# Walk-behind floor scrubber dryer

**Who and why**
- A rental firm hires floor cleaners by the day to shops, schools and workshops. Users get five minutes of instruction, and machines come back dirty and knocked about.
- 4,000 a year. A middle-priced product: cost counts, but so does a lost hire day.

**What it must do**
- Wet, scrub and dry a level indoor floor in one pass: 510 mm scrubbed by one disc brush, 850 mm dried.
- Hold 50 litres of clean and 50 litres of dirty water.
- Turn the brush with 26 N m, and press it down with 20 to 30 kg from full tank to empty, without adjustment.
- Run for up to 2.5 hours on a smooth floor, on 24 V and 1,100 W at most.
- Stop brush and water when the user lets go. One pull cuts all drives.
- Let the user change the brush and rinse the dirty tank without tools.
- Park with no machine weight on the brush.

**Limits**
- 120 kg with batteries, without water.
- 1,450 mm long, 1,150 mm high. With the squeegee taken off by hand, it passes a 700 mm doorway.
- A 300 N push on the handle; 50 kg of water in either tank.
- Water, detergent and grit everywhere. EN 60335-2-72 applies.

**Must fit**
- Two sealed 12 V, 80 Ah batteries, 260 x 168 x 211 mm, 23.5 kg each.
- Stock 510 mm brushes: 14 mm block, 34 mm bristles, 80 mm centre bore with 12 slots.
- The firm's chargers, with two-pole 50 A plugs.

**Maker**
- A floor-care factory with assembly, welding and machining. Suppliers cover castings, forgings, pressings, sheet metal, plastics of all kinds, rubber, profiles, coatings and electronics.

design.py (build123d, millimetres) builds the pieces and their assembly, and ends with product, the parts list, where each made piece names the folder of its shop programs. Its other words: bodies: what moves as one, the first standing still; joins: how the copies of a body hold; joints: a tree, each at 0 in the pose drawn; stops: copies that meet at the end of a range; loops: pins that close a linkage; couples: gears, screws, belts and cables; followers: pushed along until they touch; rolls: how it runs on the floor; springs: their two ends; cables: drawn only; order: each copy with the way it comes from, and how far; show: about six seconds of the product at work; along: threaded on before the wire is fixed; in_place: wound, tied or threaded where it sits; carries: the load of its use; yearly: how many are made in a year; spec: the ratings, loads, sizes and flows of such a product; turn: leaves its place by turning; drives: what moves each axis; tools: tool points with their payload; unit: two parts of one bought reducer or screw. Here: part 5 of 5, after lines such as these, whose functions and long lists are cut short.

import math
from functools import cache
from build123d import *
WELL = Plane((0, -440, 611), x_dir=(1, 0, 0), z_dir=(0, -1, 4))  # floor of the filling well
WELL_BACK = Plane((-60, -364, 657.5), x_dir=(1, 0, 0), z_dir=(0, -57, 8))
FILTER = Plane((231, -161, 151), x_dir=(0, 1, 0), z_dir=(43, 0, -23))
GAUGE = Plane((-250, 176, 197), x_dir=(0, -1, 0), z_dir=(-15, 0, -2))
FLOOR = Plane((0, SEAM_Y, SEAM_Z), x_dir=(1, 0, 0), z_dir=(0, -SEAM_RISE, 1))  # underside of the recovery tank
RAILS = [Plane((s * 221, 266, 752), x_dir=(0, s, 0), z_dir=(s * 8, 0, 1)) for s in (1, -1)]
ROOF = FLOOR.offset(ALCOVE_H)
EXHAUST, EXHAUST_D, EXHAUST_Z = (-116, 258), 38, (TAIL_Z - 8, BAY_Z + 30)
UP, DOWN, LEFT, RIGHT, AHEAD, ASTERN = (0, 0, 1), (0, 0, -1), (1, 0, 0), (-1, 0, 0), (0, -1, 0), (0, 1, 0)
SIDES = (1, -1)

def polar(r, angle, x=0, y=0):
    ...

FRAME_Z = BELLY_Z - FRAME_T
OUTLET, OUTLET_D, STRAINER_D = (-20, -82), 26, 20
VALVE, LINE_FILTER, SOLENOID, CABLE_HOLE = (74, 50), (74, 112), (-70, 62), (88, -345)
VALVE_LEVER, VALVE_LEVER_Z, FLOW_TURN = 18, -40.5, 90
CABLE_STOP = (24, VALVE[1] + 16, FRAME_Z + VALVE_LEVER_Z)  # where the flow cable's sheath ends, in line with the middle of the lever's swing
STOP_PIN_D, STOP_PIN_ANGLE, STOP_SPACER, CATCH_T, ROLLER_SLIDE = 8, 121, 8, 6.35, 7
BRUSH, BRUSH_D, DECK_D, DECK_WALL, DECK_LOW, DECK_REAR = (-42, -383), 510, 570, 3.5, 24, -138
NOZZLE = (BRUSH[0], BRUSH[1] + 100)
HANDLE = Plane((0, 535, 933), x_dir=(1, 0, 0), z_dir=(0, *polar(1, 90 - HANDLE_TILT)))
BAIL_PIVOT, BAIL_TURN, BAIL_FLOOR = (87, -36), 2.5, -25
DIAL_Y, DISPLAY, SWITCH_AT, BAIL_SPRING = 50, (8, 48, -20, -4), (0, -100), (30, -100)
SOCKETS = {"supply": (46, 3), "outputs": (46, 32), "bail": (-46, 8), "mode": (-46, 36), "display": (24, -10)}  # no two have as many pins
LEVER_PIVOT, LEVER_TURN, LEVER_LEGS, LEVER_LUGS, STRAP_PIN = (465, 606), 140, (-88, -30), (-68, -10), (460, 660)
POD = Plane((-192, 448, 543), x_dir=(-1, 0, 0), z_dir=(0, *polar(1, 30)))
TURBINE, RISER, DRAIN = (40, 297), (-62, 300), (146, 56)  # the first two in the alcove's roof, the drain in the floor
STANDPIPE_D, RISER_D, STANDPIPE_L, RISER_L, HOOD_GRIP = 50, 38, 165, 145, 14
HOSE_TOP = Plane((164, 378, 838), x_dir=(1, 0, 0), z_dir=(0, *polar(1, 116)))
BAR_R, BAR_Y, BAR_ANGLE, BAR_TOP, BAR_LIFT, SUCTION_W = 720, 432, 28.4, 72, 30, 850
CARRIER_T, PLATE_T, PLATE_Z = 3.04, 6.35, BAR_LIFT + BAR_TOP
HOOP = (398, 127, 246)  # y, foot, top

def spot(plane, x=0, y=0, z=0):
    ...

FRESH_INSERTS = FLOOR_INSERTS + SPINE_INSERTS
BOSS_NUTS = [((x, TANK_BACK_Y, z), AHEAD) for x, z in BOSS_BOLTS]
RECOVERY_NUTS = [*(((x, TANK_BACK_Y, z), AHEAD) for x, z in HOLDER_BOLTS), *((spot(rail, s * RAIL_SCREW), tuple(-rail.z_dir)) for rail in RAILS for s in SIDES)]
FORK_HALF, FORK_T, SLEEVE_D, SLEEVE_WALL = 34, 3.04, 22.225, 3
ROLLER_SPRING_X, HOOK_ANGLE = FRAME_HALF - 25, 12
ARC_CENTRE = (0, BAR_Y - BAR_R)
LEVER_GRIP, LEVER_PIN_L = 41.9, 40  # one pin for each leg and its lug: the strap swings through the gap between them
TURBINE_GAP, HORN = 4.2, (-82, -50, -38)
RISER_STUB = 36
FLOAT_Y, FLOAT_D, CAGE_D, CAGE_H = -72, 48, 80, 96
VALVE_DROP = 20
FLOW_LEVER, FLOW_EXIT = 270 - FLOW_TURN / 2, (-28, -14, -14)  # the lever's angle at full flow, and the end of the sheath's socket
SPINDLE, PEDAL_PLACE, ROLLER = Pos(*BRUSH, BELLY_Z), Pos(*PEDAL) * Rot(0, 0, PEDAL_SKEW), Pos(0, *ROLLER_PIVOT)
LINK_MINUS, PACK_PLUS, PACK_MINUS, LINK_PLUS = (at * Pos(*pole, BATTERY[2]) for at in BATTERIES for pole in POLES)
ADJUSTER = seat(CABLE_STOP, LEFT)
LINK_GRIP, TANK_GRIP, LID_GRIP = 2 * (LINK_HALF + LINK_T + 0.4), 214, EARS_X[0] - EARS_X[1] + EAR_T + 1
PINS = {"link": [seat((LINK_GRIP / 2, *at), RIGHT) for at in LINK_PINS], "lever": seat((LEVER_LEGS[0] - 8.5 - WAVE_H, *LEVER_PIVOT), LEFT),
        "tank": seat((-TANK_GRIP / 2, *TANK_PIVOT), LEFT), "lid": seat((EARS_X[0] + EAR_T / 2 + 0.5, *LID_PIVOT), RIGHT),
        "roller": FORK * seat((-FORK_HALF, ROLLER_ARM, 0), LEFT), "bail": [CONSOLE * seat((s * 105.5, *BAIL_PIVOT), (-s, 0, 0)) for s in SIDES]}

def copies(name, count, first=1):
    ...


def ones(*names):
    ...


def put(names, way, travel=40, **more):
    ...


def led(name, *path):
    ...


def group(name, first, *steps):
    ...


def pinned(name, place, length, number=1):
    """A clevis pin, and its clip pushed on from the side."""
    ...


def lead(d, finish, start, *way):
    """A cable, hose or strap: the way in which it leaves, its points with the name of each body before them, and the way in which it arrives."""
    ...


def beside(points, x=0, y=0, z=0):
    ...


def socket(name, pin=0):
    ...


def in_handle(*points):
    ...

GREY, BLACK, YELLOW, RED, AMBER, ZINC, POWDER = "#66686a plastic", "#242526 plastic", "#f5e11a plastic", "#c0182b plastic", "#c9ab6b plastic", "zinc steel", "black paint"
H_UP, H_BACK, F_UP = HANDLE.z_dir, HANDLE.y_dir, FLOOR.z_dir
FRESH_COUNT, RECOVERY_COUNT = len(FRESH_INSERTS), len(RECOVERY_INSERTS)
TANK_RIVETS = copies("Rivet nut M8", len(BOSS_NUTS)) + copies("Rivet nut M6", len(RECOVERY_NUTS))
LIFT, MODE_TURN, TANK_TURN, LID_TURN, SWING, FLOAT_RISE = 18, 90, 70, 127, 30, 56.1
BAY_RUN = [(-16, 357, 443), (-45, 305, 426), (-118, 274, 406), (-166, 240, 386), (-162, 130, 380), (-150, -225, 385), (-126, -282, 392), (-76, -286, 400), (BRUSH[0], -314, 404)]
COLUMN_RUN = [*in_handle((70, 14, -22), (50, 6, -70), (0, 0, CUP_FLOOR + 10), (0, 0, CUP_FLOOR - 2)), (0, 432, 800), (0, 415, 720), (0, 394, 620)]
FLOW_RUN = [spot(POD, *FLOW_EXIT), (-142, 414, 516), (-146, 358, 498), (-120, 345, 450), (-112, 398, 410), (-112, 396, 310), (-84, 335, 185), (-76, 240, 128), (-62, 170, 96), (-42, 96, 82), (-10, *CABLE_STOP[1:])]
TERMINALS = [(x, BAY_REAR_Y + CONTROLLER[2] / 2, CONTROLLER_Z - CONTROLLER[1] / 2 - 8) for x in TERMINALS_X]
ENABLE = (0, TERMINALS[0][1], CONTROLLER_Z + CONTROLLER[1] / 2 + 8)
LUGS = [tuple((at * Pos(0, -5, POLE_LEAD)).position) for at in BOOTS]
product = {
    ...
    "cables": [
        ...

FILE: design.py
        lead(7, RED, ASTERN, (PACK_PLUS * Pos(0, -43, 16)).position, (104, -130, 432), (124, 30, 428), (104, 130, 428), (80, 240, 400), (68, 318, 412), (54, 357, 440), (51, 394, 432), (51, 418, 462), UP),
        lead(7, "black rubber", ASTERN, LUGS[2], *beside(LUGS[2:], y=44), (80, 150, 422), (58, 225, 402), (42, 295, 404), (34, 357, 440), (33, 394, 432), (33, 418, 462), UP),
        lead(7, RED, UP, (51, 418, 550), (48, 399, 574), (78, 382, 556), (84, 386, 484), (48, 368, 452), (44, 338, 454), (27, 340, 476), RIGHT),
        lead(7, "black rubber", UP, (33, 418, 550), (30, 398, 578), (0, 384, 535), DOWN),
        lead(5, RED, DOWN, (16, 341, 465), (17, 356, 450), (34, 378, 456), (48, 380, 475), UP),
        lead(4, RED, DOWN, (-18, 341, 465), (-28, 356, 452), (-42, 376, 458), (-48, 380, 475), UP),
        lead(5, RED, UP, (48, 380, 535), (36, 372, 580), TERMINALS[0], UP),
        lead(5, "black rubber", UP, (0, 384, 535), (-24, 372, 580), TERMINALS[3], UP),
        lead(5, RED, DOWN, TERMINALS[1], (14, 380, 575), (18, 392, 535), (14, 392, 490), *beside(BAY_RUN, z=7), (BRUSH[0] + 6, BRUSH[1] + 40, 409), AHEAD),
        lead(5, "black rubber", DOWN, TERMINALS[2], (-12, 382, 580), (-14, 394, 535), (-6, 388, 480), *BAY_RUN, (BRUSH[0] - 6, BRUSH[1] + 40, 409), AHEAD),
        lead(4, RED, (-1, 0, 1), (-48, 380, 535), (-82, 384, 600), (-82, 384, 700), (-82, 380, 790), "tank", (-82, 346, 780), (-80, 345, 730), (-50, 340, 660), (10, 312, 590), spot(ROOF, TURBINE[0], TURBINE[1] + 44, -90), AHEAD),
        lead(4, "black rubber", (-1, 0, 1), (0, 386, 535), (-62, 388, 610), (-72, 384, 700), (-74, 380, 790), "tank", (-74, 346, 780), (-72, 345, 730), (-42, 340, 662), (14, 312, 597), spot(ROOF, TURBINE[0], TURBINE[1] + 44, -82), AHEAD),
        lead(2.5, RED, H_UP, *in_handle(socket("supply", -1.25), (58, 6, -6)), *beside(COLUMN_RUN, 9), (18, 374, 540), (10, 372, 472), (3, 356, 454), (0, 341, 465), UP),
        lead(2.5, "black rubber", H_UP, *in_handle(socket("supply", 1.25), (57, 9, -6)), *beside(COLUMN_RUN, 6), (0, 386, 535), DOWN),
        lead(3.5, "grey rubber", H_UP, *in_handle(socket("outputs", -7.5), (58, 18, -6)), *beside(COLUMN_RUN, 2), (36, 390, 528), DOWN),
        lead(3.5, "grey rubber", H_UP, *in_handle(socket("outputs", -2.5), (57, 23, -6)), *beside(COLUMN_RUN, -2), (-36, 390, 528), DOWN),
        lead(3.5, "grey rubber", H_UP, *in_handle(socket("outputs", 7.5), (56, 34, -5)), *beside(COLUMN_RUN[:-2], -10), (-4, 380, 745), ENABLE, DOWN),
        lead(3.5, "grey rubber", H_UP, *in_handle(socket("outputs", 2.5), (56, 28, -5)), *beside(COLUMN_RUN, -6), (-18, 384, 490), *beside(BAY_RUN[:-1], z=-7), (40, -318, 380), (*CABLE_HOLE, 310), (*CABLE_HOLE, 250), (*CABLE_HOLE, 200), (*CABLE_HOLE, 120),
             (70, -308, 103), (-60, -126, 104), (-70, -40, 84), (-70, 0, 78), (SOLENOID[0], SOLENOID[1] - 15, 74), ASTERN),
        *(lead(1.6, colour, RIGHT, *in_handle(*beside([(-10, -100, -6), (-50, -96, -2), (-64, -74, 2), (-62, -36, 1), (-58, 0, -6)], z=s), socket("bail", 2.5 * s)), -H_UP)
          for s, colour in zip(SIDES, (RED, "black rubber"))),
        lead(2, "grey rubber", RIGHT, *in_handle((-13, DIAL_Y, -3), (-36, 44, -5), socket("mode")), -H_UP),
        lead(1, "grey rubber", -H_UP, *in_handle((*SOCKETS["display"], 0), socket("display")), -H_UP),
        # Water from the strainer through metering valve, line filter and solenoid valve to the nozzle, the flow knob's sheath and wire, and the squeegee's lifting strap.
        lead(14, "clear", ASTERN, (OUTLET[0], OUTLET[1] + 34, 112), (-24, 0, 76), (-8, 40, 88), (VALVE[0] - 40, VALVE[1], FRAME_Z - VALVE_DROP), LEFT),
        lead(14, "clear", LEFT, (VALVE[0] + 40, VALVE[1], FRAME_Z - VALVE_DROP), (156, 81, 90), (LINE_FILTER[0] + 40, LINE_FILTER[1], FRAME_Z - VALVE_DROP), RIGHT),
        lead(14, "clear", RIGHT, (LINE_FILTER[0] - 40, LINE_FILTER[1], FRAME_Z - VALVE_DROP), (SOLENOID[0] + 40, SOLENOID[1], FRAME_Z - VALVE_DROP), RIGHT),
        lead(14, "clear", RIGHT, (SOLENOID[0] - 40, SOLENOID[1], FRAME_Z - VALVE_DROP), (-152, 40, 88), (-150, -6, 78), (-105, -75, 102), (-60, -150, 106), (NOZZLE[0], NOZZLE[1] + 28, 106.5), AHEAD),
        lead(5, "black rubber", LEFT, *FLOW_RUN, (ADJUSTER * Pos(0, 0, 13)).position, LEFT),
        lead(1.5, "stainless steel", LEFT, "flow knob", spot(POD, *polar(VALVE_LEVER, FLOW_LEVER), FLOW_EXIT[2]), "frame", *FLOW_RUN, (ADJUSTER * Pos(0, 0, 13)).position, (ADJUSTER * Pos(0, 0, -10)).position,
             "valve", (*polar(VALVE_LEVER, FLOW_TURN / 2, *VALVE), CABLE_STOP[2]), LEFT),
        lead(3, "black rubber", (0.1, -0.15, -1), "lever", (-48, STRAP_PIN[0], STRAP_PIN[1] - 3), "squeegee", (0, HOOP[0] + 2, HOOP[2] + 6), (0.1, -0.15, -1)),
        # Exhaust and suction hose are stretch hoses (1 to 3), which lengthen when the tank is tilted. The wet air leaves under the tail, ahead of the squeegee.
        lead(40, BLACK, UP, (*EXHAUST, EXHAUST_Z[1]), (-120, 240, 330), (-112, 204, 440), (-98, 172, 540), "tank", spot(ROOF, TURBINE[0] + HORN[0], TURBINE[1] + HORN[1], HORN[2]), LEFT),
        lead(40, BLACK, UP, "squeegee", (0, BAR_Y, PLATE_Z + 36), (-12, 452, 215), "frame", (-74, 486, 264), (-140, 448, 312), (-152, 398, 400), (-140, 345, 455), (-108, 282, 492), "tank", spot(ROOF, *RISER, -RISER_STUB), F_UP)],
    # Bolts in inserts and rivet nuts, the motor's and the hub's bolts, the stop screws and the caster's stem go in with thread locker.
    "order": [
        {"put": ones("Fresh tank")},
        *(put(f"Insert M8-{k}", -Vector(along)) for k, (_, along) in enumerate(FRESH_INSERTS, 1)),
        put("Exhaust grommet-1", UP), put("Exhaust pipe-1", UP, 70),
        put("Filter neck-1", FILTER.z_dir), put("Filter cap-1", FILTER.z_dir), put(copies("Gauge grommet", 2), GAUGE.z_dir), put("Level tube-1", GAUGE.z_dir), put("Port plug-1", WELL_BACK.z_dir),
        put("Fill neck-1", WELL.z_dir), put("Fill cap-1", WELL.z_dir),
        group("chassis", "Subframe-1", put("Axle-1", LEFT, 450), put("Post-1", DOWN), put("Roller catch-1", LEFT), put("Cable bracket-1", DOWN), put("Ballast-1", UP), put(copies("Valve stud", 6) + copies("Deck stud", 4), UP),
              put(copies("Motor nut", 4), UP), put(ones("Gearmotor", "Output shaft", "Armature"), DOWN, 310), put(copies("Motor bolt", 4), DOWN), put("Key-1", LEFT),
              group("baffle", "Motor baffle-1", put("Baffle wall-1", DOWN)), put("@baffle", UP, 240),
              put(ones("Metering valve", "Valve plug"), DOWN), put("Solenoid valve-1", DOWN), put("Line filter-1", DOWN),
              *(led([f"Valve nut-{k + n}" for n in (0, 2, 4)], (0, 0, -14), (0, s * 11, 0), (0, 0, -90)) for k, s in enumerate(SIDES, 1)), put("Filter bowl-1", DOWN),
              group("adjuster", "Cable adjuster-1", put("Adjuster nut-1", LEFT)), put("@adjuster", RIGHT, 20), put("Adjuster nut-2", LEFT, 15),
              put(copies("Stop spacer", 2), LEFT), put(copies("Stop screw", 2), LEFT), put(copies("Stop nut", 2), RIGHT), put("Roller spring-1", DOWN), put("Friction washer-1", DOWN),
              group("fork", "Roller sleeve-1", put("Roller fork-1", ASTERN)), put("@fork", DOWN, 60),
              group("roller shaft", "Roller shaft-1", put("Roller hook-1", (0, *polar(-1, HOOK_ANGLE)))), put("@roller shaft", RIGHT, 380),
              put("Stop pin-1", (0, *polar(-1, STOP_PIN_ANGLE))), put(ones("Spring pin", "Limit pin"), DOWN), put(copies("Fork pin", 2), DOWN)),
        put("@chassis", DOWN, 320), *(put(copies(name, 4), DOWN) for name in ("Frame bolt", "Belly washer", "Belly bolt")), put("Strainer grommet-1", DOWN), put("Strainer-1", DOWN, 70),
        put("Transport roller-1", DOWN), *pinned("Roller", PINS["roller"], 2 * FORK_HALF),
        group("deck", "Deck-1", group("pedal", "Pedal stem-1", put("Pedal tread-1", UP)), put("@pedal", UP, 70), put("Pedal pin-1", PEDAL_PLACE.x_axis.direction, 25), put("Pedal washer-1", DOWN, 60),
              put("Pedal spring-1", DOWN, 60), put("Pedal guide-1", DOWN, 60), put(copies("Guide screw", 2), UP, 20), put(copies("Guide nut", 2), DOWN), put("Water nozzle-1", DOWN)),
        put("@deck", DOWN, 110), put(copies("Deck washer", 4), DOWN), put(copies("Deck nut", 4), DOWN),
        group("gimbal", "Hub boss-1", put("Gimbal ring-1", UP), *(put(f"Inner gimbal pin-{k}", (0, s, 0)) for k, s in enumerate(SIDES, 1)),
              put("Drive hub-1", DOWN), *(put(f"Outer gimbal pin-{k}", (s, 0, 0)) for k, s in enumerate(SIDES, 1))),
        put("@gimbal", DOWN, 60), put("Hub washer-1", DOWN), put("Hub bolt-1", DOWN), put(ones("Brush disc", "Bristles"), DOWN, 60),
        *(step for k, s in enumerate(SIDES, 1) for step in (
            group(f"wheel {k}", f"Wheel hub-{k}", put(f"Tyre-{k}", (s, 0, 0), 70), put([f"Inner ring-{2 * k - 1}", f"Outer ring-{2 * k - 1}"], (-s, 0, 0)), put([f"Inner ring-{2 * k}", f"Outer ring-{2 * k}"], (s, 0, 0))),
            put(f"@wheel {k}", (s, 0, 0), 90), put(f"Axle cap-{k}", (s, 0, 0)))),
        group("linkage", "Yoke-1", put(["Link-1", "Pitch link-1"], LEFT), put(["Link-2", "Pitch link-2"], RIGHT), group("carrier", "Carrier plate-1", put("Carrier-1", UP)), put("@carrier", ASTERN),
              *(step for k, at in enumerate(PINS["link"], 1) for step in pinned("Link", at, LINK_GRIP, k)), put("Lifting hoop-1", UP)),
        put("@linkage", DOWN, 90), put(ones("Caster stem", "Caster fork", "Caster wheel"), DOWN),
        group("spine", "Spine-1", put("Spine foot-1", AHEAD), {"put": ones("Edge trim"), "in_place": "opened"},
              put("Fuse block-1", AHEAD), put(copies("Block screw", 2), AHEAD), put(copies("Block nut", 2), ASTERN),
              put(copies("Clinch nut", 2), RIGHT), put(copies("Clinch nut", 2, 3), LEFT), put(ones("Relay", "Turbine controller", "Minus post", "Motor controller"), ASTERN),
              put([*copies("Relay screw", 4), *copies("Controller screw", 2), "Post screw-1"], AHEAD), put(copies("Relay nut", 4) + copies("Controller nut", 2), ASTERN)),
        group("tray", "Battery tray-1", put(copies("Battery stop", 4), UP), put("Stay nut-1", LEFT), put(ones("Stay tube", "Stay rod"), RIGHT), put("Stay screw-1", RIGHT)), put(copies("Tie spacer", 2), UP, 100), put("@tray", UP, 400),
        put("@spine", UP, 400), put(copies("Spine washer", 4), AHEAD), put(copies("Spine bolt", 4), AHEAD), put(copies("Tie bolt", 2), DOWN, 110), put(copies("Tie nut", 2), UP),
        put("Column-1", ASTERN, 160), put("Machine plug-1", ASTERN), put(copies("Plug screw", 2), ASTERN),
        group("pod", "Flow pod-1", put(ones("Flow control", "Flow spindle"), -POD.z_dir, 25), put("Dial-2", POD.z_dir), put("Panel nut-2", POD.z_dir), put("Knob-2", POD.z_dir)),
        put("@pod", ASTERN, 60), put(copies("Column screw", 2), LEFT, 20), put(copies("Column screw", 2, 3), RIGHT, 20),
        group("lever", "Lift lever-1", put("Strap pin-1", RIGHT, 80)), put("@lever", ASTERN), put("Lever washer-1", RIGHT), *pinned("Lever", PINS["lever"], LEVER_GRIP), put("Lug pin-1", LEFT, 45),
        *(put(copy, UP, 400) for copy in copies("Battery", 2)), put(ones("Battery strap", "Strap buckle") + copies("Strap anchor", 2), UP, 400), put(copies("Strap bolt", 2), UP),
        put("Fuse-1", UP), put(copies("Pole screw", 4), UP), put([*copies("Pole boot", 3), "Fuse boot-1"], UP),

        group("tank", "Recovery tank-1", put(copies("Insert M6", RECOVERY_COUNT), -F_UP), *(put(copy, -Vector(along)) for copy, (_, along) in zip(TANK_RIVETS, BOSS_NUTS + RECOVERY_NUTS)),
              put(ones("Standpipe", "Riser", "Drain elbow"), -F_UP, 220), led(ones("Float cage", "Cage sleeve", "Lint screen", "Float ball"), F_UP * (CAGE_H + 4), (0, 0, 200)),
              led(ones("Debris basket", "Basket sleeve"), F_UP * (HOOD_GRIP + 0.5), (0, 0, 200)),
              put("Turbine gasket-1", -F_UP), put(ones("Turbine", "Impeller"), -F_UP), put(copies("Turbine bolt", 3), -F_UP),
              group("bracket", "Stay bracket-1", put("Stay nut-2", LEFT)), put("@bracket", -F_UP), put(copies("Bracket bolt", 2), -F_UP),
              put("Hinge boss-1", ASTERN), put(copies("Boss bolt", 2), ASTERN), put("Hose holder-1", ASTERN, 60), put(copies("Holder sleeve", 2), ASTERN), put(copies("Holder screw", 2), ASTERN),
              group("drain hose", "Drain hose-1", put("Hose clip-1", -FLOOR.y_dir, 20)), put("@drain hose", FLOOR.y_dir, 80), put("Drain cap-1", HOSE_TOP.z_dir, 60),
              *(put(f"{name}-{k}", at.z_dir) for name in ("Rail stop screw", "Rail", "Rail sleeve", "Rail screw") for k, at in enumerate(RAILS, 1)),
              put("Lid gasket-1", UP), put("Lid-1", UP, 70), put(copies("Lid spacer", 2), UP), *pinned("Lid", PINS["lid"], LID_GRIP)),
        put("@tank", UP, 500), put(copies("Hinge spacer", 2), UP, 80), *pinned("Tank", PINS["tank"], TANK_GRIP),
        led("Stay screw-2", (-23, 0, 0), (0, 30, 0), (0, 0, -176), (0, 280, 0)),
        group("handle", "Handle bottom-1", *(led(copies("Handle nut", 2, k), (-s * 30, 0, 0), H_UP * 160) for k, s in zip((1, 3), SIDES)),
              led(copies("Cover nut", 2), H_BACK * 20, H_UP * 160), led("Bail-1", -H_UP * 20, -H_BACK * 200),
              *(step for k, at in enumerate(PINS["bail"], 1) for step in pinned("Bail", at, 9, k)), put(ones("Bail switch", "Switch plunger"), H_UP), put("Bail spring-1", H_UP),
              group("panel", "Handle top-1", put(ones("Display", "Display seal"), -H_UP), put(ones("Mode switch", "Mode spindle", "Switch seal"), -H_UP), put("Dial-1", H_UP), put("Panel nut-1", H_UP), put("Knob-1", H_UP),
                    put("Control board-1", -H_UP), put(copies("Board screw", 4), -H_UP)),
              put("@panel", H_UP, 60), put(copies("Loop screw", 6), -H_UP, 140), put("Column cover-1", -H_BACK), put(copies("Cover screw", 2), -H_BACK)),
        put("@handle", H_UP, 120), *(put(copies(name, 2, k), (s, 0, 0)) for name in ("Handle sleeve", "Handle bolt") for k, s in zip((1, 3), SIDES)),
        group("squeegee", "Squeegee bar-1", *(put(name, DOWN, turn={"at": (*ARC_CENTRE, 0), "axis": UP, "angle": 66}) for name in ones("Front blade", "Rear blade")), put("Hose spigot-1", UP),
              put("Left end block-1", UP, 60), put("Right end block-1", UP, 60), put(copies("Deflector", 2), UP), put(copies("End knob", 2), UP), put(copies("Roller holder", 2), UP), put(copies("Holder knob", 2), UP),
              *(step for k in (1, 2) for step in (group(f"support {k}", [f"Support {part}-{k}" for part in ("stem", "fork", "roller")], put(f"Support nut-{k}", UP)),
                                                  put(f"@support {k}", DOWN), put(f"Support nut-{k + 2}", UP)))),
        put("@squeegee", ASTERN, 80), put(copies("Wing screw", 2), UP, 20),
        group("plug", ones("Battery plug", "Plug grip"), put(copies("Grip screw", 2), ASTERN)), put("@plug", DOWN, 12)],
    "show": [{"move": {"mode": MODE_TURN, "lever": LEVER_TURN}, "seconds": 1}, {"move": {"bail": BAIL_TURN}, "seconds": 0.3},
             {"move": {"roll": 500, "brush": 2160, "turbine": 7200, "swing": 12}, "seconds": 2, "steady": True},
             {"move": {"roll": 800, "brush": 3240, "turbine": 10800, "swing": 0}, "seconds": 1.2, "steady": True},
             {"move": {"bail": 0, "lever": 0}, "seconds": 0.8}, {"move": {"lid": 70}, "seconds": 0.8}, {"move": {"lid": 0}, "seconds": 0.6}, {"move": {"tank": 55}, "seconds": 1.2}],
    "carries": [{"on": ones("Fresh tank"), "newtons": 490}, {"on": ones("Recovery tank"), "newtons": 490}],
    # 1100 W is the rated input, with both motors at full load. The run time is the longest, on a smooth floor: 10 N m at the brush (250 W), the turbine at its 300 W setting and the valve take 23 A.
    "spec": {"size": [None, None, 1025], "grams": 99000, "volts": 24, "watts": 1100, "run_hours": 2.5,
             "loads": [{"on": "Handle bottom-1", "newtons": 300, "way": AHEAD, "at": spot(HANDLE)}, {"joint": "brush", "newton_metres": 26}],
             "flows": [{"of": "water", "bar": 0.05, "in": (VALVE[0] - 38, VALVE[1], FRAME_Z - VALVE_DROP), "out": (VALVE[0] + 38, VALVE[1], FRAME_Z - VALVE_DROP),
                        "open": {"flow": 0}, "shut": {"flow": FLOW_TURN}, "bore": 7}]}}
